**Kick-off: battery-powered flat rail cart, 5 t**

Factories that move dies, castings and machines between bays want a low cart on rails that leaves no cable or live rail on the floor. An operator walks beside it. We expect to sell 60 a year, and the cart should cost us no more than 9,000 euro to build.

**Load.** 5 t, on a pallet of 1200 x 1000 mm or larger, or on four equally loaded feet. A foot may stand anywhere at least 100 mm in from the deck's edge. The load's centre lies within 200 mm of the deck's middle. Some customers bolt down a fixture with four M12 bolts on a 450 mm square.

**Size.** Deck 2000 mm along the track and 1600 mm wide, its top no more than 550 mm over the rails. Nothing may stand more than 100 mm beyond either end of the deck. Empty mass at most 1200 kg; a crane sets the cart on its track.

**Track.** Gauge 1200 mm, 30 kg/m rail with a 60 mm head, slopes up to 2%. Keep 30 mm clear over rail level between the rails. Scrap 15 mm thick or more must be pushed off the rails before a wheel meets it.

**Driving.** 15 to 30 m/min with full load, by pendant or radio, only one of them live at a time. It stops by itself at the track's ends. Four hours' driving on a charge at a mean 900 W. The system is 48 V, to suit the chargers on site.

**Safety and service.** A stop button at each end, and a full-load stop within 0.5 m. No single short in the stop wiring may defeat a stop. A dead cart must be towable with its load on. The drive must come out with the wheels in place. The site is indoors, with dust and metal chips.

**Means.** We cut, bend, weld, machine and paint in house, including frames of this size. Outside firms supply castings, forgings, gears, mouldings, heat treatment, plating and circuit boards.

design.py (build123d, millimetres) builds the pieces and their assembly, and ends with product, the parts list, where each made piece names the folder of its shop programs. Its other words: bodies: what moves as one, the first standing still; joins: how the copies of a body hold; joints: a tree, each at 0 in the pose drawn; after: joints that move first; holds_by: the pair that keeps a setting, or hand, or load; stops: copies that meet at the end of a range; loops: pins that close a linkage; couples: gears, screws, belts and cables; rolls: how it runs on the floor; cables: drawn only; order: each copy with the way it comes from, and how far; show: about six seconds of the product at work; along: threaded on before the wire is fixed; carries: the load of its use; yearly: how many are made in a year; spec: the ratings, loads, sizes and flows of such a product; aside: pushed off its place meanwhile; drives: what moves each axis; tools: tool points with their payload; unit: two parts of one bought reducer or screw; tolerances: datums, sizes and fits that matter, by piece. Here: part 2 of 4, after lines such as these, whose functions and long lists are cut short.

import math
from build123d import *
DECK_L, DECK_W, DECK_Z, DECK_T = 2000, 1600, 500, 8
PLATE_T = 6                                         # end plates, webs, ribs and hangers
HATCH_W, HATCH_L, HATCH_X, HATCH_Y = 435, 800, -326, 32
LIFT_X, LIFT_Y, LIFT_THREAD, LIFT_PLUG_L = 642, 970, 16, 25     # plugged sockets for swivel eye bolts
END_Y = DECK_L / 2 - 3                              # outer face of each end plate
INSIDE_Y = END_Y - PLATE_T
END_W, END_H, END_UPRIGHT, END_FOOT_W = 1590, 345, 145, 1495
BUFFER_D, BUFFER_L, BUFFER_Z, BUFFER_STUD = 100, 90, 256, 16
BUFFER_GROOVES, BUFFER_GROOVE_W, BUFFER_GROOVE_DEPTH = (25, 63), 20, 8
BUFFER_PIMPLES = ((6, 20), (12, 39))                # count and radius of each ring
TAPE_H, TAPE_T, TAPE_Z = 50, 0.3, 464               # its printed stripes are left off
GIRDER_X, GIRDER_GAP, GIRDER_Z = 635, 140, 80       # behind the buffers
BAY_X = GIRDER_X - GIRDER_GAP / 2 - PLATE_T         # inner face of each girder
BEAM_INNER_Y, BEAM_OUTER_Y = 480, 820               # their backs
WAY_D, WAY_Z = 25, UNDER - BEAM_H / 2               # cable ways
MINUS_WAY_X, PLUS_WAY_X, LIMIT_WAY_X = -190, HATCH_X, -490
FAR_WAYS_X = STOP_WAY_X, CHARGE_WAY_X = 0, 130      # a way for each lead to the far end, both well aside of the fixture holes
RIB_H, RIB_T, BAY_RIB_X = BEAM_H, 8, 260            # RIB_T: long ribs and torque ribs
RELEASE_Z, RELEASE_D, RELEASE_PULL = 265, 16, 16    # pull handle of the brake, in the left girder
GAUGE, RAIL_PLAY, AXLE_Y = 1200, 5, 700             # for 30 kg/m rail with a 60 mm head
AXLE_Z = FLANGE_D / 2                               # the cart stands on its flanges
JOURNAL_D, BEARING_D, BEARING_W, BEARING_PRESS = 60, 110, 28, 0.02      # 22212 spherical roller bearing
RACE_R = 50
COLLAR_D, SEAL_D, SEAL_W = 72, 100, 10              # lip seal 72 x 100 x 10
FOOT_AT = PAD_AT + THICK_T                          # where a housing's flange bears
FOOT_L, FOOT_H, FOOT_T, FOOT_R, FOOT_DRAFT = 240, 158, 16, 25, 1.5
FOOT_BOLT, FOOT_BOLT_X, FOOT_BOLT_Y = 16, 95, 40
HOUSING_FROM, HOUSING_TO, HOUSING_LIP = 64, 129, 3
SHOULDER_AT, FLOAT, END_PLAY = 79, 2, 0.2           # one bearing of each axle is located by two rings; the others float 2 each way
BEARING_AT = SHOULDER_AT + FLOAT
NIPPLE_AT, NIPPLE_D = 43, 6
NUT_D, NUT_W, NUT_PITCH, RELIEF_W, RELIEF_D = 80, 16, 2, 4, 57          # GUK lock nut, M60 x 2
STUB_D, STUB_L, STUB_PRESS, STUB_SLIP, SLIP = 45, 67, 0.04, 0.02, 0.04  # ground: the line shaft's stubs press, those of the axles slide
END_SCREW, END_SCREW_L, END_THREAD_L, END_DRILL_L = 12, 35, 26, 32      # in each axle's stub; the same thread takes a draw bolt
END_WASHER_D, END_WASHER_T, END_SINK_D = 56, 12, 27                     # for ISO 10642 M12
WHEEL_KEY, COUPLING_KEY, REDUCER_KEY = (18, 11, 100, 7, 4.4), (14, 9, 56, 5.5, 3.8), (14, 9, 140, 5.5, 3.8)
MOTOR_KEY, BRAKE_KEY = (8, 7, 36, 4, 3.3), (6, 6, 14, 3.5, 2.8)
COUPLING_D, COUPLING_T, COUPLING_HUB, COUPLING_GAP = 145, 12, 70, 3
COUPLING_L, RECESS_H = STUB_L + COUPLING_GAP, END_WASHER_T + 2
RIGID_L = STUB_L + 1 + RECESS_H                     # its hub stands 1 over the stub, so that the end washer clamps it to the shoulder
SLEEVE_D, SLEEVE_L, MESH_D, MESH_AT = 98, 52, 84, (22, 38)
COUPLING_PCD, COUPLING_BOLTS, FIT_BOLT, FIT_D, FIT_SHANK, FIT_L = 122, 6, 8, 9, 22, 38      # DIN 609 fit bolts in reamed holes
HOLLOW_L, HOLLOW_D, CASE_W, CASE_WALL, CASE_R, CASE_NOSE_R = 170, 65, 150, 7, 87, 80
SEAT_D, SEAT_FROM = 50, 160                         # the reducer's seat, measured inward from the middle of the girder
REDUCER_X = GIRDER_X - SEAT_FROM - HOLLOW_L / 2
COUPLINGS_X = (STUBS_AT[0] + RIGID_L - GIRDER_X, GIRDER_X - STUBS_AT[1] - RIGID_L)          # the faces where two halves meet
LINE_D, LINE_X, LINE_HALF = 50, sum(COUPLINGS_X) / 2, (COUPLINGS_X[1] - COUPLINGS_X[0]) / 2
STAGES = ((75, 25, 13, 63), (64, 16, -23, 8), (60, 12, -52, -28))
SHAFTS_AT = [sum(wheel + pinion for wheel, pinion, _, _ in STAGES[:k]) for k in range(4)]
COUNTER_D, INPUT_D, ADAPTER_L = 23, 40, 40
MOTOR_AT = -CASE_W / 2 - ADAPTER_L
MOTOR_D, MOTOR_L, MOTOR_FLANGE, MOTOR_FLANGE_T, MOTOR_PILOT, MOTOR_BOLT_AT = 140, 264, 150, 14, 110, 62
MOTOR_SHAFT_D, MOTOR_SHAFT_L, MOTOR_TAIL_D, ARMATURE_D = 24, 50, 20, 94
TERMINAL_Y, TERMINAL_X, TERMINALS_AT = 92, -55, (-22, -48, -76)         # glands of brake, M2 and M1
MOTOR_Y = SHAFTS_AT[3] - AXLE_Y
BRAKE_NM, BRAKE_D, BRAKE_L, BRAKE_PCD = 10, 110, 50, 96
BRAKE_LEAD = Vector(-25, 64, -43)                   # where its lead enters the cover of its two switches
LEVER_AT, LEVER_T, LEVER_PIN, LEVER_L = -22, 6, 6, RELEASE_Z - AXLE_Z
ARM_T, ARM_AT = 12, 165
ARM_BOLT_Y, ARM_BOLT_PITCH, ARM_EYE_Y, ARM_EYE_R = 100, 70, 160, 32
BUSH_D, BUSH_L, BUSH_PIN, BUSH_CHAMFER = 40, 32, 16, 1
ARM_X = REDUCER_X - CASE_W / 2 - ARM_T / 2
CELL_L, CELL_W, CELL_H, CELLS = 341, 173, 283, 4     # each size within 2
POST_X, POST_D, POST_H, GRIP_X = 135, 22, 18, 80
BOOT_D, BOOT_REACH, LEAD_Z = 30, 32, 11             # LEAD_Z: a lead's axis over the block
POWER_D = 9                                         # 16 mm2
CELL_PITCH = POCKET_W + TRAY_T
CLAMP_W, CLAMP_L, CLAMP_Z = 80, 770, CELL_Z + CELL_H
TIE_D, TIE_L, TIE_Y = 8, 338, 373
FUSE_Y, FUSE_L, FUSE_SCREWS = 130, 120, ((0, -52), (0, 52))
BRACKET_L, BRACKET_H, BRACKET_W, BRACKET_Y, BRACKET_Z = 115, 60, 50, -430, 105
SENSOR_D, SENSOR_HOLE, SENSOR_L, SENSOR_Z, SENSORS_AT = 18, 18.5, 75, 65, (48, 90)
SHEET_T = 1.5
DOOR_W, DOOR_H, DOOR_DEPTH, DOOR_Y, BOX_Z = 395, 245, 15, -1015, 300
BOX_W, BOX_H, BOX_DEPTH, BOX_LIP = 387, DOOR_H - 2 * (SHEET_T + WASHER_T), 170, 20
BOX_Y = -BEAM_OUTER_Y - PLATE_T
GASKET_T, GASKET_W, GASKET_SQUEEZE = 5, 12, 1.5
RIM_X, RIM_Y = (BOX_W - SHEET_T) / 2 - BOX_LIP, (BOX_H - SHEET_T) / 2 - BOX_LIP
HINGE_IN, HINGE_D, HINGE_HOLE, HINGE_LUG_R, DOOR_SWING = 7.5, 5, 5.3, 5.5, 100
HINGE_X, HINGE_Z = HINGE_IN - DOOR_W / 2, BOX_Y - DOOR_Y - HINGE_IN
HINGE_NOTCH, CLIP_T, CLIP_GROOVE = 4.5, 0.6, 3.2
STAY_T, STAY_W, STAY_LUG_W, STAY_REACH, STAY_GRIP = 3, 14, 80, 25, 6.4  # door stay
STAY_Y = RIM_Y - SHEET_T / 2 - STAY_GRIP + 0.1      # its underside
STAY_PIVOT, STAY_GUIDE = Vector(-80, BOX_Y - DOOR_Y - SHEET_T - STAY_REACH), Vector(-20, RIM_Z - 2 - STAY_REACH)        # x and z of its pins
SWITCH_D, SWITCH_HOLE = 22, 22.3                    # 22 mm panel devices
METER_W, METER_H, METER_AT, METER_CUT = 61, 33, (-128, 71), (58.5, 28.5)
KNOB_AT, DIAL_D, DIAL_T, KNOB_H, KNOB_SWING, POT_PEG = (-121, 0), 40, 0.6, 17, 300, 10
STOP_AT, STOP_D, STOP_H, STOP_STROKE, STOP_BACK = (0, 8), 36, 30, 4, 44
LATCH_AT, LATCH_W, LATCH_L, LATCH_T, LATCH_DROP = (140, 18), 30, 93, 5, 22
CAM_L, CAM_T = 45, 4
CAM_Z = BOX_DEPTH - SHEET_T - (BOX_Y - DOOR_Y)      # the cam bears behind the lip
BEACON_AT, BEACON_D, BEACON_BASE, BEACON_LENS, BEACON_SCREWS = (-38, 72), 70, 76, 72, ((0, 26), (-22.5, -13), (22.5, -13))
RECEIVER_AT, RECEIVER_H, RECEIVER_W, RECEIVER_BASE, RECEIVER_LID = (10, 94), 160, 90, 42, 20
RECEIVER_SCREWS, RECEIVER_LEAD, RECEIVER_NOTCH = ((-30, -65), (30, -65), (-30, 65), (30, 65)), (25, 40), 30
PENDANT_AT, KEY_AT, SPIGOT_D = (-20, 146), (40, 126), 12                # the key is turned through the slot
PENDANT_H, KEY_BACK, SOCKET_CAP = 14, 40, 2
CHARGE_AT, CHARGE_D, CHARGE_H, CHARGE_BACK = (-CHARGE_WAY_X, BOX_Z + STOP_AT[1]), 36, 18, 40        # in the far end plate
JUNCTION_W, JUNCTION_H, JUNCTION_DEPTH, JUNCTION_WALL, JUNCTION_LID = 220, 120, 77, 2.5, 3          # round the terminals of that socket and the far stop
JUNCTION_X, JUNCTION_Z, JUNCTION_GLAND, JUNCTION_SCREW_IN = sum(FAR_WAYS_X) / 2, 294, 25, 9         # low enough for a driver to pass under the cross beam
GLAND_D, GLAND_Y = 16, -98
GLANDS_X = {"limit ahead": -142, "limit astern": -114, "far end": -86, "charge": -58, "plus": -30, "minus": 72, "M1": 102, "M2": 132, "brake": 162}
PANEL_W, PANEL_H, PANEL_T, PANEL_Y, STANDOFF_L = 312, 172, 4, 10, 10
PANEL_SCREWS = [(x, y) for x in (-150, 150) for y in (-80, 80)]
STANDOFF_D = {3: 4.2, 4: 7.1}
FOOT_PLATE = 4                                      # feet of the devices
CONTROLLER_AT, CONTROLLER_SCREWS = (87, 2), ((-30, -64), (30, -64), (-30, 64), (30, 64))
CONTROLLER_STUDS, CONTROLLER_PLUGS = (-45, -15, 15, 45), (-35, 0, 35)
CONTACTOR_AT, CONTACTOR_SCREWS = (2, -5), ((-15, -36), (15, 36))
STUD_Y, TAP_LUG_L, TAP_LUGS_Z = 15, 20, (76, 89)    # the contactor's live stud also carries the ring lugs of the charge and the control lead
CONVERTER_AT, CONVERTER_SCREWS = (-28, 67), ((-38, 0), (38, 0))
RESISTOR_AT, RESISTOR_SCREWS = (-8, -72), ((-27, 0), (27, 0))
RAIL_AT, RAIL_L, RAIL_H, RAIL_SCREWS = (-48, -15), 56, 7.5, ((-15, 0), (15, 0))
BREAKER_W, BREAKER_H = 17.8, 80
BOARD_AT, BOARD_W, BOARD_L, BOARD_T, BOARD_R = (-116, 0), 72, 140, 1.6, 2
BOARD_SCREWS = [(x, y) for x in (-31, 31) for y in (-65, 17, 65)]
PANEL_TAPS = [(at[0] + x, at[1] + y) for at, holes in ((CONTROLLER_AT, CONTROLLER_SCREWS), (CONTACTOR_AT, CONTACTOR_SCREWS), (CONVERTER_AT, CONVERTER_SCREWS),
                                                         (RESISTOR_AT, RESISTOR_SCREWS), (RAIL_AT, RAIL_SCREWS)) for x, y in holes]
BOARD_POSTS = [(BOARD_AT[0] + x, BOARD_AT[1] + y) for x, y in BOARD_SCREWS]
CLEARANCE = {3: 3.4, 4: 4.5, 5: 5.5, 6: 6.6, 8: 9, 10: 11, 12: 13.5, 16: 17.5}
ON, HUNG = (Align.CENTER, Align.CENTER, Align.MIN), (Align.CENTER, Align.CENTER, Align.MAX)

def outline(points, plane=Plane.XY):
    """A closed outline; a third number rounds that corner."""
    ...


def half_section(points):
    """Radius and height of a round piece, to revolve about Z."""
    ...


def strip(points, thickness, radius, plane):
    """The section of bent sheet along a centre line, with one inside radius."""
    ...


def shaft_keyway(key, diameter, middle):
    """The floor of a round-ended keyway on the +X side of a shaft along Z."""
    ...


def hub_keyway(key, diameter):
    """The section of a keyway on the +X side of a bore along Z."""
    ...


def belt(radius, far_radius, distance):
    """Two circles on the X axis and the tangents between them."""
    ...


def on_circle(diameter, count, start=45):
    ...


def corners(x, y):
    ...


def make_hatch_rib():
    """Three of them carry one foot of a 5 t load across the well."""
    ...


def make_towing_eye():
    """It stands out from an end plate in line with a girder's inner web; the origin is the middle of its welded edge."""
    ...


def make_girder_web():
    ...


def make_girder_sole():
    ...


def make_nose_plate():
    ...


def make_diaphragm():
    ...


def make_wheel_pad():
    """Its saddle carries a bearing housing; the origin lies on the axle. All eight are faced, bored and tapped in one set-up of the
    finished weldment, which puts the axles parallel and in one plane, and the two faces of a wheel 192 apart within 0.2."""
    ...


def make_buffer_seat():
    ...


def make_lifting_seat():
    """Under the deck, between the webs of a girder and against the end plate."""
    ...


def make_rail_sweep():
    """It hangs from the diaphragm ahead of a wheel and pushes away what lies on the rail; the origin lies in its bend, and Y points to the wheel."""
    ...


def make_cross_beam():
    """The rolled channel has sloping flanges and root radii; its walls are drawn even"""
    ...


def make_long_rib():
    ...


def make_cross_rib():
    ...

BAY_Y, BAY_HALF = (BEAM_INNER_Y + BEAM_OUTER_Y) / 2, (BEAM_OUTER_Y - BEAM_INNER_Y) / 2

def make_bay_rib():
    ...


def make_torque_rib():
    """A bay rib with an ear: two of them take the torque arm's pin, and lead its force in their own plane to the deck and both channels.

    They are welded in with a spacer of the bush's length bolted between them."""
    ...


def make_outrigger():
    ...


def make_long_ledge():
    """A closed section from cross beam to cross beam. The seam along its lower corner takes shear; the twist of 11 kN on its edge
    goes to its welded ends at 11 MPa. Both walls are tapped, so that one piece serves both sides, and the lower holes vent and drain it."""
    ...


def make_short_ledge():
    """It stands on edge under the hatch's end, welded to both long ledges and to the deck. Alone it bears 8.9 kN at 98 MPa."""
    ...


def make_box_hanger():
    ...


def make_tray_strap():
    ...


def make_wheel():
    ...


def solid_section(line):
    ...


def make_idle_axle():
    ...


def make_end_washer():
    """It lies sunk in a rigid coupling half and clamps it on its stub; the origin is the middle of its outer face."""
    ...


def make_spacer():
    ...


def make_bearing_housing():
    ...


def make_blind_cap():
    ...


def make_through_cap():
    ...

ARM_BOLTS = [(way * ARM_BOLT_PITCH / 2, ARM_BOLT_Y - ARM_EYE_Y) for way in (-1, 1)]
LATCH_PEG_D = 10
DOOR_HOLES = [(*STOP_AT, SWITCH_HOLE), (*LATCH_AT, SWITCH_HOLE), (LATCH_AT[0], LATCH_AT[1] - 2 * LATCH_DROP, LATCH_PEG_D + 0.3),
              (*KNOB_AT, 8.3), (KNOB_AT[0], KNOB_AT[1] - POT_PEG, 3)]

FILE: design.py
def make_door():
    """The origin is the middle of the outer face."""
    x, y, mid = (DOOR_W - SHEET_T) / 2, (DOOR_H - SHEET_T) / 2, -SHEET_T / 2
    with BuildPart() as door:
        extrude(strip([(-y, -DOOR_DEPTH), (-y, mid), (y, mid), (y, -DOOR_DEPTH)], SHEET_T, SHEET_T, Plane.YZ), DOOR_W / 2 - 2 * SHEET_T, both=True)
        extrude(strip([(0, mid), (x, mid), (x, -DOOR_DEPTH)], SHEET_T, SHEET_T, Plane.XZ), DOOR_H / 2 - 2 * SHEET_T, both=True)
        extrude(strip([(0, mid), (-x, mid), (-x, -DOOR_DEPTH)], SHEET_T, SHEET_T, Plane.XZ), DOOR_H / 2 - HINGE_NOTCH, both=True)      # passes between the lugs
        with Locations(METER_AT):
            Box(*METER_CUT, 4 * SHEET_T, mode=Mode.SUBTRACT)
        for x, y, diameter in DOOR_HOLES:
            with Locations((x, y)):
                Hole(diameter / 2)
        with Locations(Plane.XZ), Locations((HINGE_X, -HINGE_IN)):
            Hole(HINGE_HOLE / 2)
    return door.part


def make_door_gasket():
    with BuildPart() as gasket:
        with BuildSketch():
            RectangleRounded(2 * RIM_X + GASKET_W, 2 * RIM_Y + GASKET_W, 6)
            RectangleRounded(2 * RIM_X - GASKET_W, 2 * RIM_Y - GASKET_W, 3, mode=Mode.SUBTRACT)
        extrude(amount=GASKET_T)
    return gasket.part


STAY_SHUT = (STAY_GUIDE - STAY_PIVOT).length
STAY_OPEN = ((STAY_PIVOT - Vector(HINGE_X, HINGE_Z)).rotate(Axis.Z, DOOR_SWING) + Vector(HINGE_X, HINGE_Z) - STAY_GUIDE).length


def make_door_stay():
    """The origin lies on the door's pin; the end of its slot stops the door."""
    play = (HINGE_HOLE - HINGE_D) / 2
    with BuildPart() as stay:
        with BuildSketch():
            with Locations((STAY_OPEN / 2, 0)):
                SlotCenterToCenter(STAY_OPEN, STAY_W)
            SlotCenterPoint(((STAY_SHUT - 3 + STAY_OPEN - play) / 2, 0), (STAY_OPEN - play, 0), HINGE_HOLE, mode=Mode.SUBTRACT)
            Circle(HINGE_HOLE / 2, mode=Mode.SUBTRACT)
        extrude(amount=STAY_T)
    return stay.part


def make_stay_lug():
    """One stands on the door, one lies under the roof's rim; the origin lies on the pin."""
    side = [(STAY_LUG_W / 2, STAY_REACH), (STAY_LUG_W / 2, STAY_REACH - 12, 3), (STAY_W / 2, -STAY_W / 2, 5)]
    with BuildPart() as lug:
        extrude(outline([(-x, *rest) for x, *rest in side] + side[::-1]), STAY_T, dir=(0, 0, 1))
        Hole(HINGE_HOLE / 2)
    return lug.part


CLIP_AT, CLIP_GROOVE_W = DOOR_H / 2 + 0.3, CLIP_T + 0.05
ROD_END, ROD_CHAMFER = CLIP_AT + CLIP_GROOVE_W + 1.5, 0.4


def make_hinge_rod():
    with BuildPart() as rod:
        Cylinder(HINGE_D / 2, 2 * ROD_END)
        chamfer(rod.edges().filter_by(GeomType.CIRCLE), ROD_CHAMFER)
        for start in (CLIP_AT, -CLIP_AT - CLIP_GROOVE_W):       # for DIN 6799 clips
            revolve(half_section([(CLIP_GROOVE / 2, start), (HINGE_D, start), (HINGE_D, start + CLIP_GROOVE_W), (CLIP_GROOVE / 2, start + CLIP_GROOVE_W)]), Axis.Z, mode=Mode.SUBTRACT)
    return rod.part


def make_mounting_panel():
    with BuildPart() as panel:
        with BuildSketch():
            RectangleRounded(PANEL_W, PANEL_H, 4)
        extrude(amount=PANEL_T)
        for holes, diameter in ((PANEL_SCREWS, CLEARANCE[4]), (PANEL_TAPS, 4), (BOARD_POSTS, STANDOFF_D[3])):
            with Locations(*holes):
                Hole(diameter / 2)
    return panel.part


def make_relay_board():
    with BuildPart() as board:
        with BuildSketch():
            RectangleRounded(BOARD_W, BOARD_L, BOARD_R)
        extrude(amount=BOARD_T)
        with Locations(*BOARD_SCREWS):
            Hole(3.2 / 2)
    return board.part


# ================================================================ bought: fasteners, bearings and seals
HEX = {6: (10, 4), 8: (13, 5.3), 10: (16, 6.4), 12: (18, 7.5), 16: (24, 10)}        # ISO 4017: across flats, head


def make_hex_bolt(d, length):
    with BuildPart() as bolt:
        with BuildSketch():
            RegularPolygon(HEX[d][0] / 2, 6, major_radius=False)
        extrude(amount=HEX[d][1])
        Cylinder(d / 2, length, align=HUNG)
    return bolt.part


def make_fit_bolt():
    with BuildPart() as bolt:
        add(make_hex_bolt(FIT_BOLT, FIT_L))
        Cylinder(FIT_D / 2 - 0.01, FIT_SHANK, align=HUNG)
    return bolt.part


def make_lifting_plug():
    r = LIFT_THREAD / 2
    with BuildPart() as plug:
        revolve(solid_section([(r - 0.6, -LIFT_PLUG_L), (r, 0.6 - LIFT_PLUG_L), (r, 0)]), Axis.Z)
        with BuildSketch():
            RegularPolygon(r / 2, 6, major_radius=False)
        extrude(amount=-9.75, mode=Mode.SUBTRACT)
    return plug.part


def make_nut(d, flats, height, collar=0):
    with BuildPart() as nut:
        with BuildSketch():
            RegularPolygon(flats / 2, 6, major_radius=False)
        extrude(amount=height)
        if collar:
            Cylinder(0.45 * flats, height + collar, align=ON)
        Hole(d / 2)
    return nut.part


def make_ring(bore, outside, height):
    with BuildPart() as ring:
        Cylinder(outside / 2, height, align=ON)
        Hole(bore / 2)
    return ring.part


def make_cap_screw(d, length, head, key):
    with BuildPart() as screw:
        Cylinder(head / 2, d, align=ON)
        Cylinder(d / 2, length, align=HUNG)
        with BuildSketch(Plane.XY.offset(d)):
            RegularPolygon(key / 2, 6, major_radius=False)
        extrude(amount=-d / 2, mode=Mode.SUBTRACT)
    return screw.part


def make_pan_screw(d, length, head, height):
    with BuildPart() as screw:
        revolve(solid_section([(d / 2, -length), (d / 2, 0), (head / 2, 0), (head / 2, height, height / 2)]), Axis.Z)
    return screw.part


def make_sunk_screw(d, length):
    """ISO 10642."""
    with BuildPart() as screw:
        revolve(solid_section([(d / 2, -length), (d / 2, -0.62 * d), (1.12 * d, 0)]), Axis.Z)
        with BuildSketch():
            RegularPolygon(d / 3, 6, major_radius=False)
        extrude(amount=-0.43 * d, mode=Mode.SUBTRACT)
    return screw.part


def make_tie_rod():
    with BuildPart() as rod:
        Cylinder(TIE_D / 2, TIE_L, align=HUNG)
    return rod.part


def make_e_clip():
    with BuildPart() as clip:
        with BuildSketch():
            Circle(3.5)
            Circle(CLIP_GROOVE / 2, mode=Mode.SUBTRACT)
            Rectangle(4, 2.7, align=(Align.MIN, Align.CENTER), mode=Mode.SUBTRACT)
        extrude(amount=CLIP_T)
    return clip.part


def make_stay_pin():
    """The origin lies under its head."""
    r, groove = HINGE_D / 2, STAY_GRIP + CLIP_GROOVE_W
    with BuildPart() as pin:
        revolve(solid_section([(4.5, 1.5), (4.5, 0), (r, 0), (r, -STAY_GRIP), (CLIP_GROOVE / 2, -STAY_GRIP), (CLIP_GROOVE / 2, -groove),
                               (r, -groove), (r, -groove - 1), (r - 0.5, -groove - 1.5)]), Axis.Z)
    return pin.part


def make_key(key):
    """As it lies in a keyway whose floor is x = 0."""
    with BuildPart() as bar:
        with BuildSketch(Plane.YZ):
            SlotOverall(key[2], key[0], rotation=90)
        extrude(amount=key[1])
    return bar.part


def make_bearing_inner():
    """The inner ring, with its two rows of rollers as one solid"""
    with BuildPart() as ring:
        Cylinder(COLLAR_D / 2, BEARING_W, align=ON)
        Hole(JOURNAL_D / 2)
        chamfer(ring.edges().filter_by(GeomType.CIRCLE).group_by(SortBy.RADIUS)[0], 1.5)
        with BuildSketch(Plane.XZ), Locations((0, BEARING_W / 2)):
            Circle(RACE_R - 0.04)
            with Locations((COLLAR_D / 2, 0)):
                Rectangle(RACE_R, BEARING_W - 4, align=(Align.MIN, Align.CENTER), mode=Mode.INTERSECT)
        revolve(axis=Axis.Z)
    return ring.part


def make_bearing_outer():
    with BuildPart() as ring:
        Cylinder(BEARING_D / 2, BEARING_W, align=ON)
        chamfer(ring.edges().filter_by(GeomType.CIRCLE), 1.5)
        with Locations((0, 0, BEARING_W / 2)):
            Sphere(RACE_R, mode=Mode.SUBTRACT)
    return ring.part


def make_lip_seal(shaft, outside, width):
    lip, outside = shaft / 2 - 0.3, outside + 0.3       # both rubber faces press
    with BuildPart() as seal:
        revolve(half_section([(shaft / 2 + 1, 0), (outside / 2, 0), (outside / 2, width), (outside / 2 - 2, width), (outside / 2 - 2, 2),
                              (lip + 3, 2), (lip + 3, width - 1), (lip + 1, width - 1), (lip, width - 3), (shaft / 2 + 1, width - 5)]), Axis.Z)
    return seal.part


def make_lock_nut():
    """Its nylon ring locks it; a tube spanner drives it by its slots, along the axle."""
    slotted = NUT_W - 4
    with BuildPart() as nut:
        revolve(half_section([(JOURNAL_D / 2, 0), (COLLAR_D / 2, 0), (NUT_D / 2, 2), (NUT_D / 2, slotted), (COLLAR_D / 2, slotted),
                              (COLLAR_D / 2, NUT_W, 2), (JOURNAL_D / 2, NUT_W)]), Axis.Z)
        with PolarLocations(NUT_D / 2, 6):
            Box(6, 7, slotted, align=ON, mode=Mode.SUBTRACT)
    return nut.part


NIPPLE_HEAD = [(NIPPLE_D / 2, 3), (2.2, 5), (3.2, 7), (3.2, 9), (2, 11)]


def make_grease_nipple():
    with BuildPart() as nipple:
        revolve(solid_section([(NIPPLE_D / 2, -6)] + NIPPLE_HEAD), Axis.Z)
        with BuildSketch():
            RegularPolygon(4, 6, major_radius=False)
        extrude(amount=3)
        Hole(0.8)
    return nipple.part


def make_angled_nipple():
    """Its head points along Y, so that the grease gun comes from the side."""
    with BuildPart() as nipple:
        Cylinder(NIPPLE_D / 2, 6, align=HUNG)
        Box(9, 9, 13, align=ON)
        revolve(outline([(0, 0)] + NIPPLE_HEAD + [(0, NIPPLE_HEAD[-1][1])], Plane.XY.offset(9)), Axis((0, 0, 9), (0, 1, 0)))
    return nipple.part


def make_buffer():
    """Foamed polyurethane on a steel disc with an M16 stud."""
    r, flank = BUFFER_D / 2, []
    for at in BUFFER_GROOVES:
        flank += [(r, at - BUFFER_GROOVE_W / 2, 5), (r - BUFFER_GROOVE_DEPTH - 2, at, 5), (r, at + BUFFER_GROOVE_W / 2, 5)]
    with BuildPart() as buffer:
        revolve(solid_section([(BUFFER_STUD / 2, -30), (BUFFER_STUD / 2, 0), (r, 0)] + flank + [(r, BUFFER_L, 3)]), Axis.Z)
        with Locations((0, 0, BUFFER_L)), Locations((0, 0), *[p for count, radius in BUFFER_PIMPLES for p in on_circle(2 * radius, count, 0)]):
            Cone(4, 1.5, 2.5, align=ON)
    return buffer.part


def make_hazard_tape():
    with BuildPart() as tape:
        Box(END_W, TAPE_H, TAPE_T, align=ON)
    return tape.part


# ================================================================ bought: couplings, reducer, motor and brake; X toward the motor, Y up
MOTOR_BOLTS = corners(MOTOR_BOLT_AT, MOTOR_BOLT_AT)
PLAY = 0.05                                         # on the radius, where a unit's own bearings are
FIT_HOLES = on_circle(COUPLING_PCD, COUPLING_BOLTS, 30)
FLANGE_LINE = [(COUPLING_D / 2 - 1, 0), (COUPLING_D / 2, 1), (COUPLING_D / 2, COUPLING_T - 1), (COUPLING_D / 2 - 1, COUPLING_T)]


def hub_line(length):
    """The end of a coupling's hub that meets the shoulder, from outside to its bore."""
    return [(COUPLING_HUB / 2, length - 2), (COUPLING_HUB / 2 - 2, length), (STUB_D / 2 + 0.6, length), (STUB_D / 2, length - 0.6)]


def make_rigid_half():
    """The origin of each part of a coupling lies in the face where its halves meet."""
    with BuildPart() as half:
        revolve(half_section(FLANGE_LINE + [(COUPLING_HUB / 2, COUPLING_T, 3)] + hub_line(RIGID_L) + [(STUB_D / 2, 0)]), Axis.Z)
        Cylinder(END_WASHER_D / 2 + 0.5, RECESS_H, align=ON, mode=Mode.SUBTRACT)
        extrude(hub_keyway(COUPLING_KEY, STUB_D), RIGID_L, mode=Mode.SUBTRACT)
        with Locations(*FIT_HOLES):
            Hole(FIT_D / 2)
    return half.part


def make_gear_hub():
    """Its crowned teeth, and those of the sleeve, are drawn as their pitch cylinder"""
    teeth = [(COUPLING_HUB / 2, MESH_AT[0]), (MESH_D / 2 - PLAY, MESH_AT[0]), (MESH_D / 2 - PLAY, MESH_AT[1]), (COUPLING_HUB / 2, MESH_AT[1])]
    with BuildPart() as hub:
        revolve(half_section([(COUPLING_HUB / 2, COUPLING_GAP)] + teeth + hub_line(COUPLING_L) + [(STUB_D / 2, COUPLING_GAP)]), Axis.Z)
        extrude(hub_keyway(COUPLING_KEY, STUB_D), COUPLING_L, mode=Mode.SUBTRACT)
    return hub.part


def make_gear_sleeve():
    """Its end wall carries the seal that keeps the grease in."""
    seal, wall = COUPLING_HUB / 2 + PLAY, MESH_AT[1] + COUPLING_GAP
    with BuildPart() as sleeve:
        revolve(half_section(FLANGE_LINE + [(SLEEVE_D / 2, COUPLING_T, 2), (SLEEVE_D / 2, SLEEVE_L, 4), (seal, SLEEVE_L), (seal, wall), (MESH_D / 2, wall), (MESH_D / 2, 0)]), Axis.Z)
        with Locations(*FIT_HOLES):
            Hole(FIT_D / 2)
    return sleeve.part


def make_reducer_case():
    inner, motor = CASE_W / 2 - 10, SHAFTS_AT[3]
    with BuildPart() as case:
        extrude(belt(CASE_R, CASE_NOSE_R, motor), CASE_W / 2, both=True)
        fillet(case.edges().filter_by(Plane.XY), 6)
        Cylinder(HOLLOW_D / 2 + 16, HOLLOW_L - 6)
        with Locations((motor, 0, MOTOR_AT)):
            Cylinder(MOTOR_PILOT / 2 + 6, ADAPTER_L, align=ON)
        with BuildSketch(Plane.XY.offset(MOTOR_AT)), Locations((motor, 0)):
            RectangleRounded(MOTOR_FLANGE, MOTOR_FLANGE, 13)
        extrude(amount=18)
        with BuildSketch(Plane.XY.offset(-CASE_W / 2)), Locations((ARM_AT, ARM_BOLT_Y - 8)):
            RectangleRounded(ARM_BOLT_PITCH + 36, 48, 12)
        extrude(amount=30)
        with Locations(Plane.XZ.offset(4 - CASE_NOSE_R)), Locations((motor, 0)):
            Cylinder(9, 22, align=HUNG)             # filler and breather, clear of the cable bridge
        extrude(belt(CASE_R - CASE_WALL, CASE_NOSE_R - CASE_WALL, motor), inner, both=True, mode=Mode.SUBTRACT)
        Hole(HOLLOW_D / 2)
        with Locations(*[(x, 0) for x in SHAFTS_AT[1:]]):
            Cylinder(COUNTER_D / 2, 2 * inner + 14, mode=Mode.SUBTRACT)
        with Locations((motor, 0, MOTOR_AT)):
            Cylinder(INPUT_D / 2, ADAPTER_L + 10, align=ON, mode=Mode.SUBTRACT)
            Cylinder(MOTOR_PILOT / 2, 4, align=ON, mode=Mode.SUBTRACT)
            with Locations(*MOTOR_BOLTS):
                Cylinder(10 / 2, 18, align=ON, mode=Mode.SUBTRACT)
        with Locations(*[(ARM_AT + x, ARM_EYE_Y + y, -CASE_W / 2) for x, y in ARM_BOLTS]):
            Cylinder(12 / 2, 30, align=ON, mode=Mode.SUBTRACT)
    return case.part


def gear_blank(stage, which):
    """A wheel (0) or pinion (1) of the reducer, without teeth and just inside its pitch circle"""
    radius, (start, end) = STAGES[stage][which] - 0.2, STAGES[stage][2:]
    return solid_section([(radius, start), (radius, end)])


def make_reducer_output():
    with BuildPart() as shaft:
        Cylinder(HOLLOW_D / 2 - PLAY, HOLLOW_L)
        revolve(gear_blank(0, 0), Axis.Z)
        with Locations((0, 0, STAGES[0][3])):
            Cylinder(HOLLOW_D / 2 + 6, CASE_W / 2 - 10.1 - STAGES[0][3], align=ON)
        with Locations((0, 0, 10.1 - CASE_W / 2)):
            Cylinder(HOLLOW_D / 2 + 2, 6, align=ON)
        Hole(SEAT_D / 2)
        extrude(hub_keyway(REDUCER_KEY, SEAT_D), HOLLOW_L, both=True, mode=Mode.SUBTRACT)
    return shaft.part


def make_countershaft(stage):
    with BuildPart() as shaft:
        Cylinder(COUNTER_D / 2 - PLAY, CASE_W - 6.2)
        revolve(gear_blank(stage, 1), Axis.Z)
        revolve(gear_blank(stage + 1, 0), Axis.Z)
    return shaft.part


def make_reducer_input():
    mouth, neck = MOTOR_AT + 5, STAGES[2][2] - 4
    with BuildPart() as shaft:
        revolve(solid_section([(INPUT_D / 2 - PLAY, mouth), (INPUT_D / 2 - PLAY, neck), (COUNTER_D / 2 - PLAY, neck), (COUNTER_D / 2 - PLAY, CASE_W / 2 - 3.1)]), Axis.Z)
        revolve(gear_blank(2, 1), Axis.Z)
        with Locations((0, 0, mouth)):
            Cylinder(MOTOR_SHAFT_D / 2, MOTOR_SHAFT_L - 3, align=ON, mode=Mode.SUBTRACT)
        extrude(Pos(0, 0, mouth) * hub_keyway(MOTOR_KEY, MOTOR_SHAFT_D), MOTOR_SHAFT_L - 3, mode=Mode.SUBTRACT)
    return shaft.part


def make_motor_stator():
    """The origin is the middle of the flange's face; the body lies toward -Z."""
    with BuildPart() as motor:
        with BuildSketch():
            RectangleRounded(MOTOR_FLANGE, MOTOR_FLANGE, 13)
        extrude(amount=-MOTOR_FLANGE_T)
        Cylinder(MOTOR_PILOT / 2 - 0.02, 3.5, align=ON)
        Cylinder(MOTOR_D / 2, MOTOR_L, align=HUNG)
        with Locations((0, 0, 30 - MOTOR_L)):
            Cylinder(MOTOR_D / 2 + 2, 45, align=ON)                     # brush band
        with Locations((0, TERMINAL_Y - 6, sum(TERMINALS_AT) / 3)):
            Box(80, 48, 84)
        with Locations(Plane.YZ.offset(TERMINAL_X)), Locations(*[(TERMINAL_Y, z) for z in TERMINALS_AT]):
            Cylinder(10, 15, align=ON)
        revolve(solid_section([(15, 3.5), (15, -20), (58, -20), (58, -45), (ARMATURE_D / 2 + 1, -45), (ARMATURE_D / 2 + 1, -175),
                               (58, -175), (58, 20 - MOTOR_L), (15, 20 - MOTOR_L), (15, -MOTOR_L)]), Axis.Z, mode=Mode.SUBTRACT)
        with Locations(*MOTOR_BOLTS):
            Hole(CLEARANCE[10] / 2, MOTOR_FLANGE_T)
        with Locations((0, 0, -MOTOR_L)), Locations(*on_circle(BRAKE_PCD, 3, 30)):
            Cylinder(6 / 2, 14, align=ON, mode=Mode.SUBTRACT)
    return motor.part


MOTOR_KEY_AT, BRAKE_KEY_AT = 28, -MOTOR_L - 12


def make_motor_armature():
    shaft, nose, tail = 15 - PLAY, (MOTOR_SHAFT_D - SLIP) / 2, (MOTOR_TAIL_D - SLIP) / 2
    with BuildPart() as armature:
        revolve(solid_section([(nose - 1, MOTOR_SHAFT_L), (nose, MOTOR_SHAFT_L - 1), (nose, 5), (shaft, 5), (shaft, -20.1), (38, -20.1), (40, -45),
                               (ARMATURE_D / 2, -45), (ARMATURE_D / 2, -175), (40, -175), (36, -198), (27, -198), (27, 20.1 - MOTOR_L),
                               (shaft, 20.1 - MOTOR_L), (shaft, -MOTOR_L - 3), (tail, -MOTOR_L - 3), (tail, -MOTOR_L - 24)]), Axis.Z)
        extrude(shaft_keyway(MOTOR_KEY, MOTOR_SHAFT_D, MOTOR_KEY_AT), MOTOR_KEY[1], mode=Mode.SUBTRACT)
        extrude(shaft_keyway(BRAKE_KEY, MOTOR_TAIL_D, BRAKE_KEY_AT), BRAKE_KEY[1], mode=Mode.SUBTRACT)
    return armature.part


def make_brake_magnet():
    """Friction plate, armature plate and coil body; the origin is on the motor's tail."""
    with BuildPart() as brake:
        Cylinder(BRAKE_D / 2, BRAKE_L, align=HUNG)
        with Locations(BRAKE_LEAD):
            Box(22, 24, 12, align=(Align.CENTER, Align.MAX, Align.CENTER))
        revolve(solid_section([(20, 0), (20, -6), (42, -6), (42, -16), (20, -16), (20, -BRAKE_L)]), Axis.Z, mode=Mode.SUBTRACT)
        with Locations(*on_circle(BRAKE_PCD, 3, 30)):
            Hole(CLEARANCE[6] / 2)
        for way in (-1, 1):
            with Locations(Plane((way * BRAKE_D / 2, 0, LEVER_AT), z_dir=(way, 0, 0))):
                Hole(LEVER_PIN / 2 + PLAY, 9)
    return brake.part


def make_brake_lever():
    """The hand release: a stirrup over the coil body, and its stem. The origin lies between its two pivots."""
    inner = BRAKE_D / 2 + 1.5
    outer = inner + LEVER_T
    with BuildPart() as lever:
        with BuildSketch():
            Circle(outer)
            with Locations((0, -LEVER_T)):
                Rectangle(2 * outer, 2 * outer, align=(Align.CENTER, Align.MIN), mode=Mode.INTERSECT)
            Rectangle(2 * LEVER_T, LEVER_L + LEVER_T, align=(Align.CENTER, Align.MIN))
            Circle(inner, mode=Mode.SUBTRACT)
        extrude(amount=LEVER_T / 2 + 1, both=True)
        for way in (-1, 1):
            with Locations(Plane((way * (inner + 2), 0, 0), z_dir=(way, 0, 0))):
                Cylinder(LEVER_PIN / 2, 10, align=HUNG)
    return lever.part


def make_brake_disc():
    with BuildPart() as disc:
        revolve(half_section([(MOTOR_TAIL_D / 2, -3), (18, -3), (18, -6.1), (40, -6.1), (40, -15.9), (18, -15.9), (18, -22), (MOTOR_TAIL_D / 2, -22)]), Axis.Z)
        extrude(hub_keyway(BRAKE_KEY, MOTOR_TAIL_D), -BRAKE_L, mode=Mode.SUBTRACT)
    return disc.part


GIRDER_W = GIRDER_GAP + 2 * PLATE_T
RELEASE_L, RELEASE_HEAD, RELEASE_ROD = GIRDER_W + 14, 10, 8


def make_release_guide():
    """A threaded tube through both webs; its head holds the lock that a quarter turn of the handle sets."""
    with BuildPart() as guide:
        with BuildSketch():
            RegularPolygon(12, 6, major_radius=False)
        extrude(amount=RELEASE_HEAD)
        Cylinder(RELEASE_D / 2, RELEASE_L, align=HUNG)
        Hole(RELEASE_ROD / 2 + PLAY)
    return guide.part


def make_release_handle():
    with BuildPart() as handle:
        revolve(solid_section([(RELEASE_ROD / 2, -RELEASE_L), (RELEASE_ROD / 2, RELEASE_HEAD), (8, RELEASE_HEAD), (7, RELEASE_HEAD + 30)]), Axis.Z)
        with BuildSketch(Plane.XY.offset(RELEASE_HEAD + 26)):
            SlotOverall(70, 18)
        extrude(amount=12)
        fillet(handle.edges().group_by(Axis.Z)[-1], 4)
    return handle.part


def make_torque_bush():
    with BuildPart() as bush:
        Cylinder(BUSH_D / 2 + 0.04, BUSH_L - 8)
        Cylinder(BUSH_PIN / 2 + 4, BUSH_L)
        Hole(BUSH_PIN / 2 + 0.1)
    return bush.part


# ================================================================ bought: electrics
def make_battery():
    with BuildPart() as battery:
        with BuildSketch():
            RectangleRounded(CELL_L, CELL_W, 8)
        extrude(amount=CELL_H)
        with BuildSketch(Plane.XY.offset(CELL_H - 25)):
            Rectangle(CELL_L + 2, CELL_W + 2)
            RectangleRounded(CELL_L - 4, CELL_W - 4, 6, mode=Mode.SUBTRACT)
        extrude(amount=-3, mode=Mode.SUBTRACT)      # seam of the lid
        with Locations((-POST_X, 0, CELL_H), (POST_X, 0, CELL_H)):
            Cylinder(POST_D / 2, POST_H, align=ON)
        with Locations((-GRIP_X, 0, CELL_H), (GRIP_X, 0, CELL_H)):
            Box(60, 110, 22, align=HUNG, mode=Mode.SUBTRACT)
            Box(14, 110, 6, align=HUNG)             # a handle across each recess
    return battery.part


def make_terminal_boot():
    """It is stretched over a post and its lug; the lead leaves along X."""
    with BuildPart() as boot:
        Cylinder(BOOT_D / 2, POST_H + 3, align=ON)
        fillet(boot.edges().group_by(Axis.Z)[-1], 3)
        with Locations(Plane.YZ), Locations((0, LEAD_Z)):
            Cylinder(POWER_D / 2 + 2.5, BOOT_REACH, align=ON)
            Cylinder(POWER_D / 2 + 0.1, BOOT_REACH, align=ON, mode=Mode.SUBTRACT)
        Cylinder(POST_D / 2 - 0.2, POST_H, align=ON, mode=Mode.SUBTRACT)
    return boot.part


def make_fuse_holder():
    with BuildPart() as holder:
        Box(36, FUSE_L, 5, align=ON)
        Box(36, FUSE_L - 32, 36, align=ON)
        with Locations(*FUSE_SCREWS):
            Hole(CLEARANCE[6] / 2)
    return holder.part


def make_limit_switch():
    with BuildPart() as sensor:
        revolve(solid_section([(SENSOR_D / 2 - 1, 0), (SENSOR_D / 2 - 1, 8), (SENSOR_D / 2, 8), (SENSOR_D / 2, SENSOR_L - 8), (6, SENSOR_L - 8), (5, SENSOR_L)]), Axis.Z)
    return sensor.part


def make_grommet():
    r = WAY_D / 2
    with BuildPart() as grommet:
        revolve(half_section([(r - 3, -2), (r + 3, -2), (r + 3, 0), (r, 0), (r, PLATE_T), (r + 0.8, PLATE_T), (r - 1, PLATE_T + 3), (r - 3, PLATE_T + 3)]), Axis.Z)
    return grommet.part


def make_gland():
    """Its seal closes on a cable of 4.5 to 10 mm; the bore is drawn open"""
    with BuildPart() as gland:
        revolve(solid_section([(GLAND_D / 2, -8), (GLAND_D / 2, 3.5), (7.6, 3.5), (7.6, 5.5), (10.6, 5.5), (10.6, 19), (7.6, 25)]), Axis.Z)
        with BuildSketch():
            RegularPolygon(19 / 2, 6, major_radius=False)
        extrude(amount=3.5)
        Hole(5)
    return gland.part


def make_controller():
    with BuildPart() as controller:
        Box(116, 140, FOOT_PLATE, align=ON)
        Box(116, 116, 32, align=ON)
        with Locations((0, 14)):
            Box(116, 88, 58, align=ON)
        with Locations((-58, 0, 18), (58, 0, 18)), GridLocations(0, 10, 1, 11):
            Box(12, 5, 28, mode=Mode.SUBTRACT)      # cooling fins
        with Locations(*[(x, -44, 32) for x in CONTROLLER_STUDS]):
            Cylinder(7, 14, align=ON)
            with Locations((0, -14, 8)):
                Box(11, 24, 11)                     # cable lugs
        with Locations(*[(x, 40, 58) for x in CONTROLLER_PLUGS]):
            Box(20, 10, 8, align=ON)
        with Locations(*CONTROLLER_SCREWS):
            Hole(CLEARANCE[4] / 2)
    return controller.part


def make_contactor():
    with BuildPart() as contactor:
        Box(42, 84, FOOT_PLATE, align=ON)
        Box(42, 56, 72, align=ON)
        for way in (-1, 1):
            with Locations((0, way * STUD_Y, 72)):
                Cylinder(7, 20, align=ON)
                with Locations((0, way * 14, 13)):
                    Box(11, 24, 11)                 # cable lug
        with Locations(*[(-TAP_LUG_L / 2, STUD_Y, z) for z in TAP_LUGS_Z]):
            Box(TAP_LUG_L, 6, 5)
        with Locations((-15, 0, 72)):
            Box(8, 18, 8, align=ON)                 # plug of coil and mirror contact
        with Locations(*CONTACTOR_SCREWS):
            Hole(CLEARANCE[4] / 2)
    return contactor.part


def make_converter():
    with BuildPart() as converter:
        Box(88, 32, FOOT_PLATE, align=ON)
        Box(64, 32, 22, align=ON)
        with Locations((-22, 0, 22), (20, 10, 22)):
            Box(20, 10, 6, align=ON)
        with Locations(*CONVERTER_SCREWS):
            Hole(CLEARANCE[4] / 2)
    return converter.part

def make_resistor():
    with BuildPart() as resistor:
        Box(64, 18, FOOT_PLATE, align=ON)
        Box(42, 18, 16, align=ON)
        with Locations((-14, 0, 16), (14, 0, 16)):
            Box(5, 5, 5, align=ON)                  # tags
        with Locations(*RESISTOR_SCREWS):
            Hole(CLEARANCE[4] / 2)
    return resistor.part


def make_din_rail():
    """EN 60715, 35 x 7.5."""
    side = [(17.5, RAIL_H - 0.5), (13, RAIL_H - 0.5), (13, 0.5)]
    with BuildPart() as rail:
        extrude(strip([(-y, z) for y, z in side] + side[::-1], 1, 0.8, Plane.YZ), RAIL_L / 2, both=True)
        with Locations(*RAIL_SCREWS):
            Hole(CLEARANCE[4] / 2)
    return rail.part


def make_breaker():
    """The origin lies on the rail's face; two catches reach behind its edges."""
    side = [(17.5, 0), (17.5, -1), (16.9, -1), (17.5, -4), (BREAKER_H / 2, -4), (BREAKER_H / 2, 44), (22.5, 44), (22.5, 62)]
    with BuildPart() as breaker:
        extrude(outline([(-y, z) for y, z in side[::-1]] + side, Plane.YZ), BREAKER_W / 2, both=True)
        with Locations((0, 8, 62)):
            Box(BREAKER_W - 6, 8, 10, align=ON)
    return breaker.part


def make_meter():
    with BuildPart() as meter:
        with BuildSketch():
            RectangleRounded(METER_W, METER_H, 1)
        extrude(amount=2.5)
        Box(METER_CUT[0] - 0.4, METER_CUT[1] - 0.4, 14, align=HUNG)
        with Locations((0, 0, 2.5)):
            Box(METER_W - 5, METER_H - 5, 0.6, align=HUNG, mode=Mode.SUBTRACT)
            with Locations((0, 2.5)):
                Box(42, 17, 1.2, align=HUNG, mode=Mode.SUBTRACT)        # display
            with Locations((0, -10, -0.6), (14, -10, -0.6)):
                Cylinder(2.2, 0.6, align=ON)                            # keys
        catch = METER_CUT[0] / 2 + 0.4
        extrude(outline([(-catch, -SHEET_T), (1 - catch, -7), (catch - 1, -7), (catch, -SHEET_T)], Plane.XZ), 4, both=True)
    return meter.part


def make_potentiometer():
    with BuildPart() as pot:
        revolve(solid_section([(12, -SHEET_T - 14), (12, -SHEET_T), (4, -SHEET_T), (4, 5.5)]), Axis.Z)
        with Locations((0, -POT_PEG, -SHEET_T)):
            Cylinder(1.4, SHEET_T + DIAL_T, align=ON)
        with Locations((0, 0, 5.5)):
            Hole(3 + PLAY, 14)
    return pot.part


def make_potentiometer_shaft():
    with BuildPart() as shaft:
        revolve(solid_section([(3, -8.4), (3, KNOB_H - 3)]), Axis.Z)
    return shaft.part


def make_dial():
    with BuildPart() as dial:
        Cylinder(DIAL_D / 2, DIAL_T, align=ON)
        Hole(8.3 / 2)
        with Locations((0, -POT_PEG)):
            Hole(1.5)
        with Locations((0, 0, DIAL_T)), PolarLocations(DIAL_D / 2 - 3.5, 11, 90 - KNOB_SWING / 2, KNOB_SWING, endpoint=True):
            Box(4, 0.8, 0.3, align=HUNG, mode=Mode.SUBTRACT)
    return dial.part


def make_knob():
    """It is pushed onto the shaft's 18 splines, which are drawn smooth"""
    with BuildPart() as knob:
        revolve(half_section([(0, KNOB_H - 3), (2.99, KNOB_H - 3), (2.99, 6), (8.2, 6), (8.2, 1.5), (13.5, 1.5), (13.5, 4), (10, 8), (9, KNOB_H),
                              (7.5, KNOB_H), (7.5, KNOB_H - 0.6), (0, KNOB_H - 0.6)]), Axis.Z)
        with Locations((0, 0, 8.5)), PolarLocations(12.2, 6, 0):
            Cylinder(3.5, KNOB_H, align=ON, mode=Mode.SUBTRACT)
    return knob.part


def make_knob_cap():
    with BuildPart() as disc:
        Cylinder(7.45, 0.8, align=ON)
    return disc.part


def make_stop_switch():
    with BuildPart() as switch:
        revolve(solid_section([(6, -STOP_BACK), (6, -38), (10, -38), (10, -20), (SWITCH_D / 2, -20), (SWITCH_D / 2, 0), (14.5, 0), (14.5, 12, 1.5)]), Axis.Z)
        with Locations((0, 0, 12)):
            Hole(9 + PLAY, 20)
    return switch.part


def make_stop_button():
    foot = STOP_STROKE - 8
    with BuildPart() as button:
        revolve(half_section([(0, foot), (9, foot), (9, STOP_H - 11), (STOP_D / 2, STOP_H - 9), (STOP_D / 2, STOP_H - 2, 3), (8, STOP_H, 20), (0, STOP_H)]), Axis.Z)
    return button.part


def make_latch_body():
    """The origin lies on the spindle."""
    with BuildPart() as body:
        with BuildSketch(), Locations((0, -LATCH_DROP)):
            SlotOverall(LATCH_L, LATCH_W, rotation=90)
        extrude(amount=LATCH_T)
        fillet(body.edges().group_by(Axis.Z)[-1], 3)
        Cylinder(SWITCH_D / 2, -CAM_Z - 0.5, align=HUNG)
        with Locations((0, -2 * LATCH_DROP, -4)):
            Cylinder(LATCH_PEG_D / 2, 4, align=ON)
        Hole(6 + PLAY)
    return body.part


def make_latch_handle():
    with BuildPart() as handle:
        with BuildSketch(Plane.XY.offset(LATCH_T + 0.1)), Locations((0, 1 - LATCH_DROP)):
            SlotOverall(2 * LATCH_DROP + 15, 17, rotation=90)
        extrude(amount=4)
        fillet(handle.edges().group_by(Axis.Z)[-1], 1.5)
        with Locations((0, 4 - 2 * LATCH_DROP, LATCH_T + 4)):
            Cylinder(5.5, 1.5, align=ON)            # keyhole cover
        with Locations((0, 0, CAM_Z)):
            Cylinder(6, LATCH_T + 1 - CAM_Z, align=ON)
            Box(8, 8, CAM_T - 0.2, align=HUNG)
            with Locations((0, 0, 0.2 - CAM_T)):
                Cylinder(4 / 2, 12, align=ON, mode=Mode.SUBTRACT)
    return handle.part


def make_latch_cam():
    """Its bevelled edge draws the door onto the gasket."""
    with BuildPart() as cam:
        with BuildSketch(Plane.XY.offset(-2)) as blade, Locations((CAM_L / 2 - 4.5, 0)):
            SlotOverall(CAM_L + 9, 18)
        extrude(blade.sketch, 2 - CAM_T)
        extrude(blade.sketch, 2, taper=68)
        Cylinder(8.5, CAM_T, align=HUNG)
        Box(8.1, 8.1, 3 * CAM_T, mode=Mode.SUBTRACT)
    return cam.part


def make_socket(d, head, proud, back):
    """Its head and the thread for its cap lie outside the wall, its barrel and terminals inside."""
    with BuildPart() as socket:
        revolve(solid_section([(d / 2 - 2, -back), (d / 2 - 2, -14), (d / 2, -14), (d / 2, 0), (head / 2, 0), (head / 2, 3), (d / 2, 3), (d / 2, proud)]), Axis.Z)
        with Locations((0, 0, proud)):
            Hole(d / 2 - 3, proud - 3)
    return socket.part


def make_socket_cap(d, proud):
    """A fluted screw cap; the origin is that of its socket."""
    r = d / 2 + 3
    with BuildPart() as cover:
        revolve(half_section([(0, proud), (d / 2, proud), (d / 2, 4), (r, 4), (r, proud + SOCKET_CAP, 1), (0, proud + SOCKET_CAP)]), Axis.Z)
        with Locations((0, 0, 7)), PolarLocations(r + 1, 12):
            Cylinder(2, proud, align=ON, mode=Mode.SUBTRACT)
    return cover.part


def make_bridging_plug():
    """It takes the pendant's place, and closes both channels of the stop chain."""
    with BuildPart() as dummy:
        add(make_socket_cap(SWITCH_D, PENDANT_H))
        with Locations((0, 0, PENDANT_H)):
            Cylinder(SWITCH_D / 2 - 3.2, PENDANT_H - 4, align=HUNG)
    return dummy.part


JUNCTION_SCREWS = corners(JUNCTION_W / 2 - JUNCTION_SCREW_IN, JUNCTION_H / 2 - JUNCTION_SCREW_IN)


def make_junction_box():
    """The nuts of stop and socket clamp its floor to the far end plate; a gland stands over each of them."""
    with BuildPart() as box:
        with BuildSketch():
            RectangleRounded(JUNCTION_W, JUNCTION_H, 6)
        extrude(amount=JUNCTION_DEPTH)
        with BuildSketch(Plane.XY.offset(JUNCTION_WALL)):
            Rectangle(JUNCTION_W - 2 * JUNCTION_WALL, JUNCTION_H - 2 * JUNCTION_WALL)
            with Locations(*corners(JUNCTION_W / 2, JUNCTION_H / 2)):
                RectangleRounded(2 * JUNCTION_SCREW_IN + 12, 2 * JUNCTION_SCREW_IN + 12, 6, mode=Mode.SUBTRACT)
        extrude(amount=JUNCTION_DEPTH, mode=Mode.SUBTRACT)
        for x, diameter in zip(FAR_WAYS_X, (SWITCH_HOLE + 0.5, CHARGE_D + 1)):
            with Locations((x - JUNCTION_X, CHARGE_AT[1] - JUNCTION_Z)):
                Hole(diameter / 2)
            with Locations(Plane((x - JUNCTION_X, JUNCTION_H / 2, JUNCTION_GLAND), z_dir=(0, 1, 0))):
                Hole(GLAND_D / 2 + 0.15, 2 * JUNCTION_WALL)
        with Locations((0, 0, JUNCTION_DEPTH)), Locations(*JUNCTION_SCREWS):
            Hole(4 / 2, 12)
    return box.part


def make_junction_lid():
    with BuildPart() as lid:
        with BuildSketch():
            RectangleRounded(JUNCTION_W, JUNCTION_H, 6)
        extrude(amount=JUNCTION_LID)
        with Locations(*JUNCTION_SCREWS):
            Hole(CLEARANCE[4] / 2)
    return lid.part


def make_key_switch():
    with BuildPart() as switch:
        revolve(solid_section([(10, -KEY_BACK), (10, -12), (SWITCH_D / 2, -12), (SWITCH_D / 2, 0), (13, 0), (13, 3), (10, 6)]), Axis.Z)
        with Locations((0, 0, 6)):
            Box(7, 2, 8, align=ON)
        with BuildSketch(Plane.XZ), Locations((0, 22)):
            Circle(10)
        extrude(amount=1, both=True)
    return switch.part


def make_beacon_base():
    r = BEACON_D / 2
    with BuildPart() as base:
        revolve(solid_section([(SPIGOT_D / 2, -4), (SPIGOT_D / 2, 0), (r + 3, 0), (r + 3, 6), (r, 8), (r, BEACON_BASE - 4), (r + 1.5, BEACON_BASE - 4),
                               (r + 1.5, BEACON_BASE), (r - 3, BEACON_BASE), (r - 3, BEACON_BASE + 6), (12, BEACON_BASE + 6), (12, BEACON_BASE + 45)]), Axis.Z)
        with Locations(Rot(0, 0, 38) * Plane.YZ.offset(r - 2).location), Locations((0, BEACON_BASE - 24)):
            Cylinder(9, 4, align=ON)                # the sounder's mouth
            with Locations((0, 0, 4)):
                Hole(7, 2.5)
            Cylinder(4, 5, align=ON)                # the cone in its middle
        with Locations(*BEACON_SCREWS):
            Cylinder(4 / 2, 10, align=ON, mode=Mode.SUBTRACT)
    return base.part


def make_beacon_lens():
    r = BEACON_D / 2
    with BuildPart() as lens:
        revolve(half_section([(r - 3, 0), (r, 0), (r, 16), (r - 1.5, 17), (r - 5, BEACON_LENS, 12), (0, BEACON_LENS), (0, BEACON_LENS - 2),
                              (r - 7, BEACON_LENS - 2, 10), (r - 3, 15)]), Axis.Z)
        with Locations((0, 0, 15)):
            Torus(r - 0.5, 1.2)                     # bead round its collar
        for k in range(12):                         # raised ribs
            extrude(outline([(r - 2.5, 17), (r - 0.5, 17), (r - 3, BEACON_LENS - 14), (r - 5, BEACON_LENS - 14)], Plane.XZ.rotated((0, 0, 30 * k))), 1, both=True)
    return lens.part


def make_receiver():
    with BuildPart() as receiver:
        with BuildSketch():
            RectangleRounded(RECEIVER_W, RECEIVER_H, 6)
        extrude(amount=RECEIVER_BASE)
        with Locations((-RECEIVER_LEAD[0], RECEIVER_LEAD[1])):
            Cylinder(SPIGOT_D / 2, 4, align=HUNG)
        with Locations(Plane.XZ.offset(RECEIVER_H / 2)), Locations((25, RECEIVER_BASE / 2)):
            Cylinder(5, 100, align=ON)              # aerial
        with Locations(*RECEIVER_SCREWS):
            Cylinder(4 / 2, 10, align=ON, mode=Mode.SUBTRACT)
    return receiver.part


def make_receiver_lid():
    with BuildPart() as lid:
        with BuildSketch():
            RectangleRounded(RECEIVER_W, RECEIVER_H, 6)
        extrude(amount=RECEIVER_LID)
        fillet(lid.edges().group_by(Axis.Z)[-1], 3)
        with Locations((0, 0, RECEIVER_LID)), Locations(*corners(RECEIVER_W / 2 - 4, RECEIVER_NOTCH)):
            Cylinder(8, 7, align=HUNG, mode=Mode.SUBTRACT)      # notches for the lid's screws
    return lid.part


# ================================================================ where things stand
def upright(x, y, z, heading, thickness):
    """A plate on edge, centred on its thickness, with its own X turned heading degrees from the cart's."""
    return Pos(x, y, z) * Rot(0, 0, heading) * Rot(90, 0, 0) * Pos(0, 0, -thickness / 2)


def crosswise(x, y, z, way=1):
    """Z across the cart toward that side, Y up."""
    return Plane((x, y, z), x_dir=(0, way, 0), z_dir=(way, 0, 0)).location


def lying(origin, x_dir, z_dir):
    return Plane(origin, x_dir=x_dir, z_dir=z_dir).location


def behind(place, wall):
    """On the inner face of a wall, looking inward."""
    return place * Pos(0, 0, -wall) * FLIP


SIDES = (-1, 1)
FLIP = Rot(0, 180, 0)
ENDS = [Rot(0, 0, 0), Rot(0, 0, 180)]               # the control end, then the far end
END_FACES = [end * Pos(0, -END_Y, 0) * Rot(90, 0, 0) for end in ENDS]
STATIONS = [crosswise(side * GIRDER_X, end * AXLE_Y, AXLE_Z, side) for end in SIDES for side in SIDES]      # two driven, two idle
DRIVEN, IDLE = STATIONS[:2], STATIONS[2:]
INNER, OUTER = [station * FLIP for station in STATIONS], STATIONS
HOUSINGS = INNER + OUTER
BEARINGS = [side * Pos(0, 0, BEARING_AT) for side in HOUSINGS]
LOCATED = (1, 2, 3, 4)                              # the inner bearing of each wheel
CAPS = [side * Pos(0, 0, HOUSING_TO) for side in HOUSINGS]
THROUGH_CAPS = [place * Rot(0, 0, -90 * side) for place, side in zip(CAPS, SIDES)]      # their nipples face the control end
FOOT_BOLTS = [side * Pos(x, y, FOOT_AT + FOOT_T) for side in HOUSINGS for x, y in corners(FOOT_BOLT_X, FOOT_BOLT_Y)]
LINE = crosswise(LINE_X, -AXLE_Y, AXLE_Z)
COUPLINGS = [crosswise(x, -AXLE_Y, AXLE_Z, side) for x, side in zip(COUPLINGS_X, SIDES)]
END_WASHERS = [behind(place, END_WASHER_T - RECESS_H) for place in COUPLINGS]
GEAR_HALVES = [LINE * Pos(0, 0, -LINE_HALF), LINE * Pos(0, 0, LINE_HALF) * Rot(180, 0, 0)]
REDUCER = crosswise(REDUCER_X, -AXLE_Y, AXLE_Z)
MOTOR = REDUCER * Pos(SHAFTS_AT[3], 0, MOTOR_AT)
BRAKE = MOTOR * Pos(0, 0, -MOTOR_L)
LEVER = BRAKE * Pos(0, 0, LEVER_AT)
RELEASE = crosswise(-BAY_X - GIRDER_W, MOTOR_Y, RELEASE_Z, -1)
EYE = REDUCER * Pos(ARM_AT, ARM_EYE_Y, ARM_X - REDUCER_X)
WELL = Pos(HATCH_X, HATCH_Y, 0)
CELLS_Y = [(k - (CELLS - 1) / 2) * CELL_PITCH for k in range(CELLS)]
# Each post as its block, its side, and the heading of its lead: three links, then the pack's minus and plus.
POSTS = [(k + step, side, 90 - 180 * step) for k, side in ((0, -1), (1, 1), (2, -1)) for step in (0, 1)] + [(0, 1, -90), (CELLS - 1, 1, 180)]
BOOTS = [WELL * Pos(side * POST_X, CELLS_Y[k], CLAMP_Z) * Rot(0, 0, heading) for k, side, heading in POSTS]
CLAMP_TOP = WELL * Pos(0, 0, CLAMP_Z + DECK_T)
BRACKET = Pos(-BAY_X, BRACKET_Y, BRACKET_Z)
BOX = Pos(0, BOX_Y, BOX_Z) * Rot(90, 0, 0)
DOOR = Pos(0, DOOR_Y, BOX_Z) * Rot(90, 0, 0)
PANEL = BOX * Pos(0, PANEL_Y, STANDOFF_L + PANEL_T)
HINGE = Pos(HINGE_X, BOX_Y - HINGE_Z, BOX_Z)
PIVOT, GUIDE = [Pos(at.X, BOX_Y - at.Y, BOX_Z + STAY_Y) for at in (STAY_PIVOT, STAY_GUIDE)]
STAY_WAY = (GUIDE.position - PIVOT.position).normalized()
STAY_PINS = [PIVOT * Pos(0, 0, STAY_GRIP - STAY_T - 0.1), GUIDE * FLIP]
BEACON, PENDANT, KEY = [crosswise(-BOX_W / 2, BOX_Y - z, BOX_Z + y, -1) for y, z in (BEACON_AT, PENDANT_AT, KEY_AT)]
RECEIVER = crosswise(BOX_W / 2, BOX_Y - RECEIVER_AT[1], BOX_Z + RECEIVER_AT[0])
CHARGE = END_FACES[1] * Pos(*CHARGE_AT)
JUNCTION = upright(JUNCTION_X, INSIDE_Y, JUNCTION_Z, 0, 0)
GLANDS = [BOX * Pos(x, GLAND_Y, 0) * FLIP for x in GLANDS_X.values()]
FAR_GLANDS = [Pos(x, INSIDE_Y - JUNCTION_GLAND, JUNCTION_Z + JUNCTION_H / 2) for x in FAR_WAYS_X]
STOPS = [DOOR * Pos(*STOP_AT), END_FACES[1] * Pos(0, BOX_Z + STOP_AT[1])]
KNOB, LATCH = DOOR * Pos(*KNOB_AT), DOOR * Pos(*LATCH_AT)
BEAMS_Y = (-BEAM_OUTER_Y, -BEAM_INNER_Y, BEAM_INNER_Y, BEAM_OUTER_Y)
BEAMS_OPEN = (1, -1, 1, -1)                         # the way each channel's flanges point
BAY_RIBS = [(-BAY_RIB_X, -BAY_Y), (-BAY_RIB_X, BAY_Y), (BAY_RIB_X, BAY_Y)]     # the torque ribs stand for the fourth
GROMMETS = ([(x, -BEAM_INNER_Y, -1) for x in (LIMIT_WAY_X, PLUS_WAY_X, MINUS_WAY_X, *FAR_WAYS_X)]
            + [(x, y, way) for y, way in ((BEAM_OUTER_Y, -1), (-PLATE_T / 2, 1), (BEAM_INNER_Y, 1)) for x in FAR_WAYS_X])


def keyed(key, diameter, middle):
    return Pos(diameter / 2 - key[3], 0, middle)


if __name__ == "__main__":
    web, sole, nose, diaphragm, pad, seat = make_girder_web(), make_girder_sole(), make_nose_plate(), make_diaphragm(), make_wheel_pad(), make_buffer_seat()
    beam, long_rib, cross_rib, bay_rib, outrigger = make_cross_beam(), make_long_rib(), make_cross_rib(), make_bay_rib(), make_outrigger()
    hatch_rib, lifting_seat, lifting_plug, rail_sweep, towing_eye = make_hatch_rib(), make_lifting_seat(), make_lifting_plug(), make_rail_sweep(), make_towing_eye()
    long_ledge, short_ledge, hanger, torque_rib, strap = make_long_ledge(), make_short_ledge(), make_box_hanger(), make_torque_rib(), make_tray_strap()
    wheel, idle_axle, spacer = make_wheel(), make_idle_axle(), make_spacer()
    rigid_half, gear_hub, gear_sleeve = make_rigid_half(), make_gear_hub(), make_gear_sleeve()
    end_washer, end_screw = make_end_washer(), make_sunk_screw(END_SCREW, END_SCREW_L)
    housing, blind_cap, through_cap, nipple, angled_nipple = make_bearing_housing(), make_blind_cap(), make_through_cap(), make_grease_nipple(), make_angled_nipple()
    inner_ring, outer_ring, lock_nut, locating_ring = make_bearing_inner(), make_bearing_outer(), make_lock_nut(), make_ring(90, BEARING_D - 0.1, FLOAT)
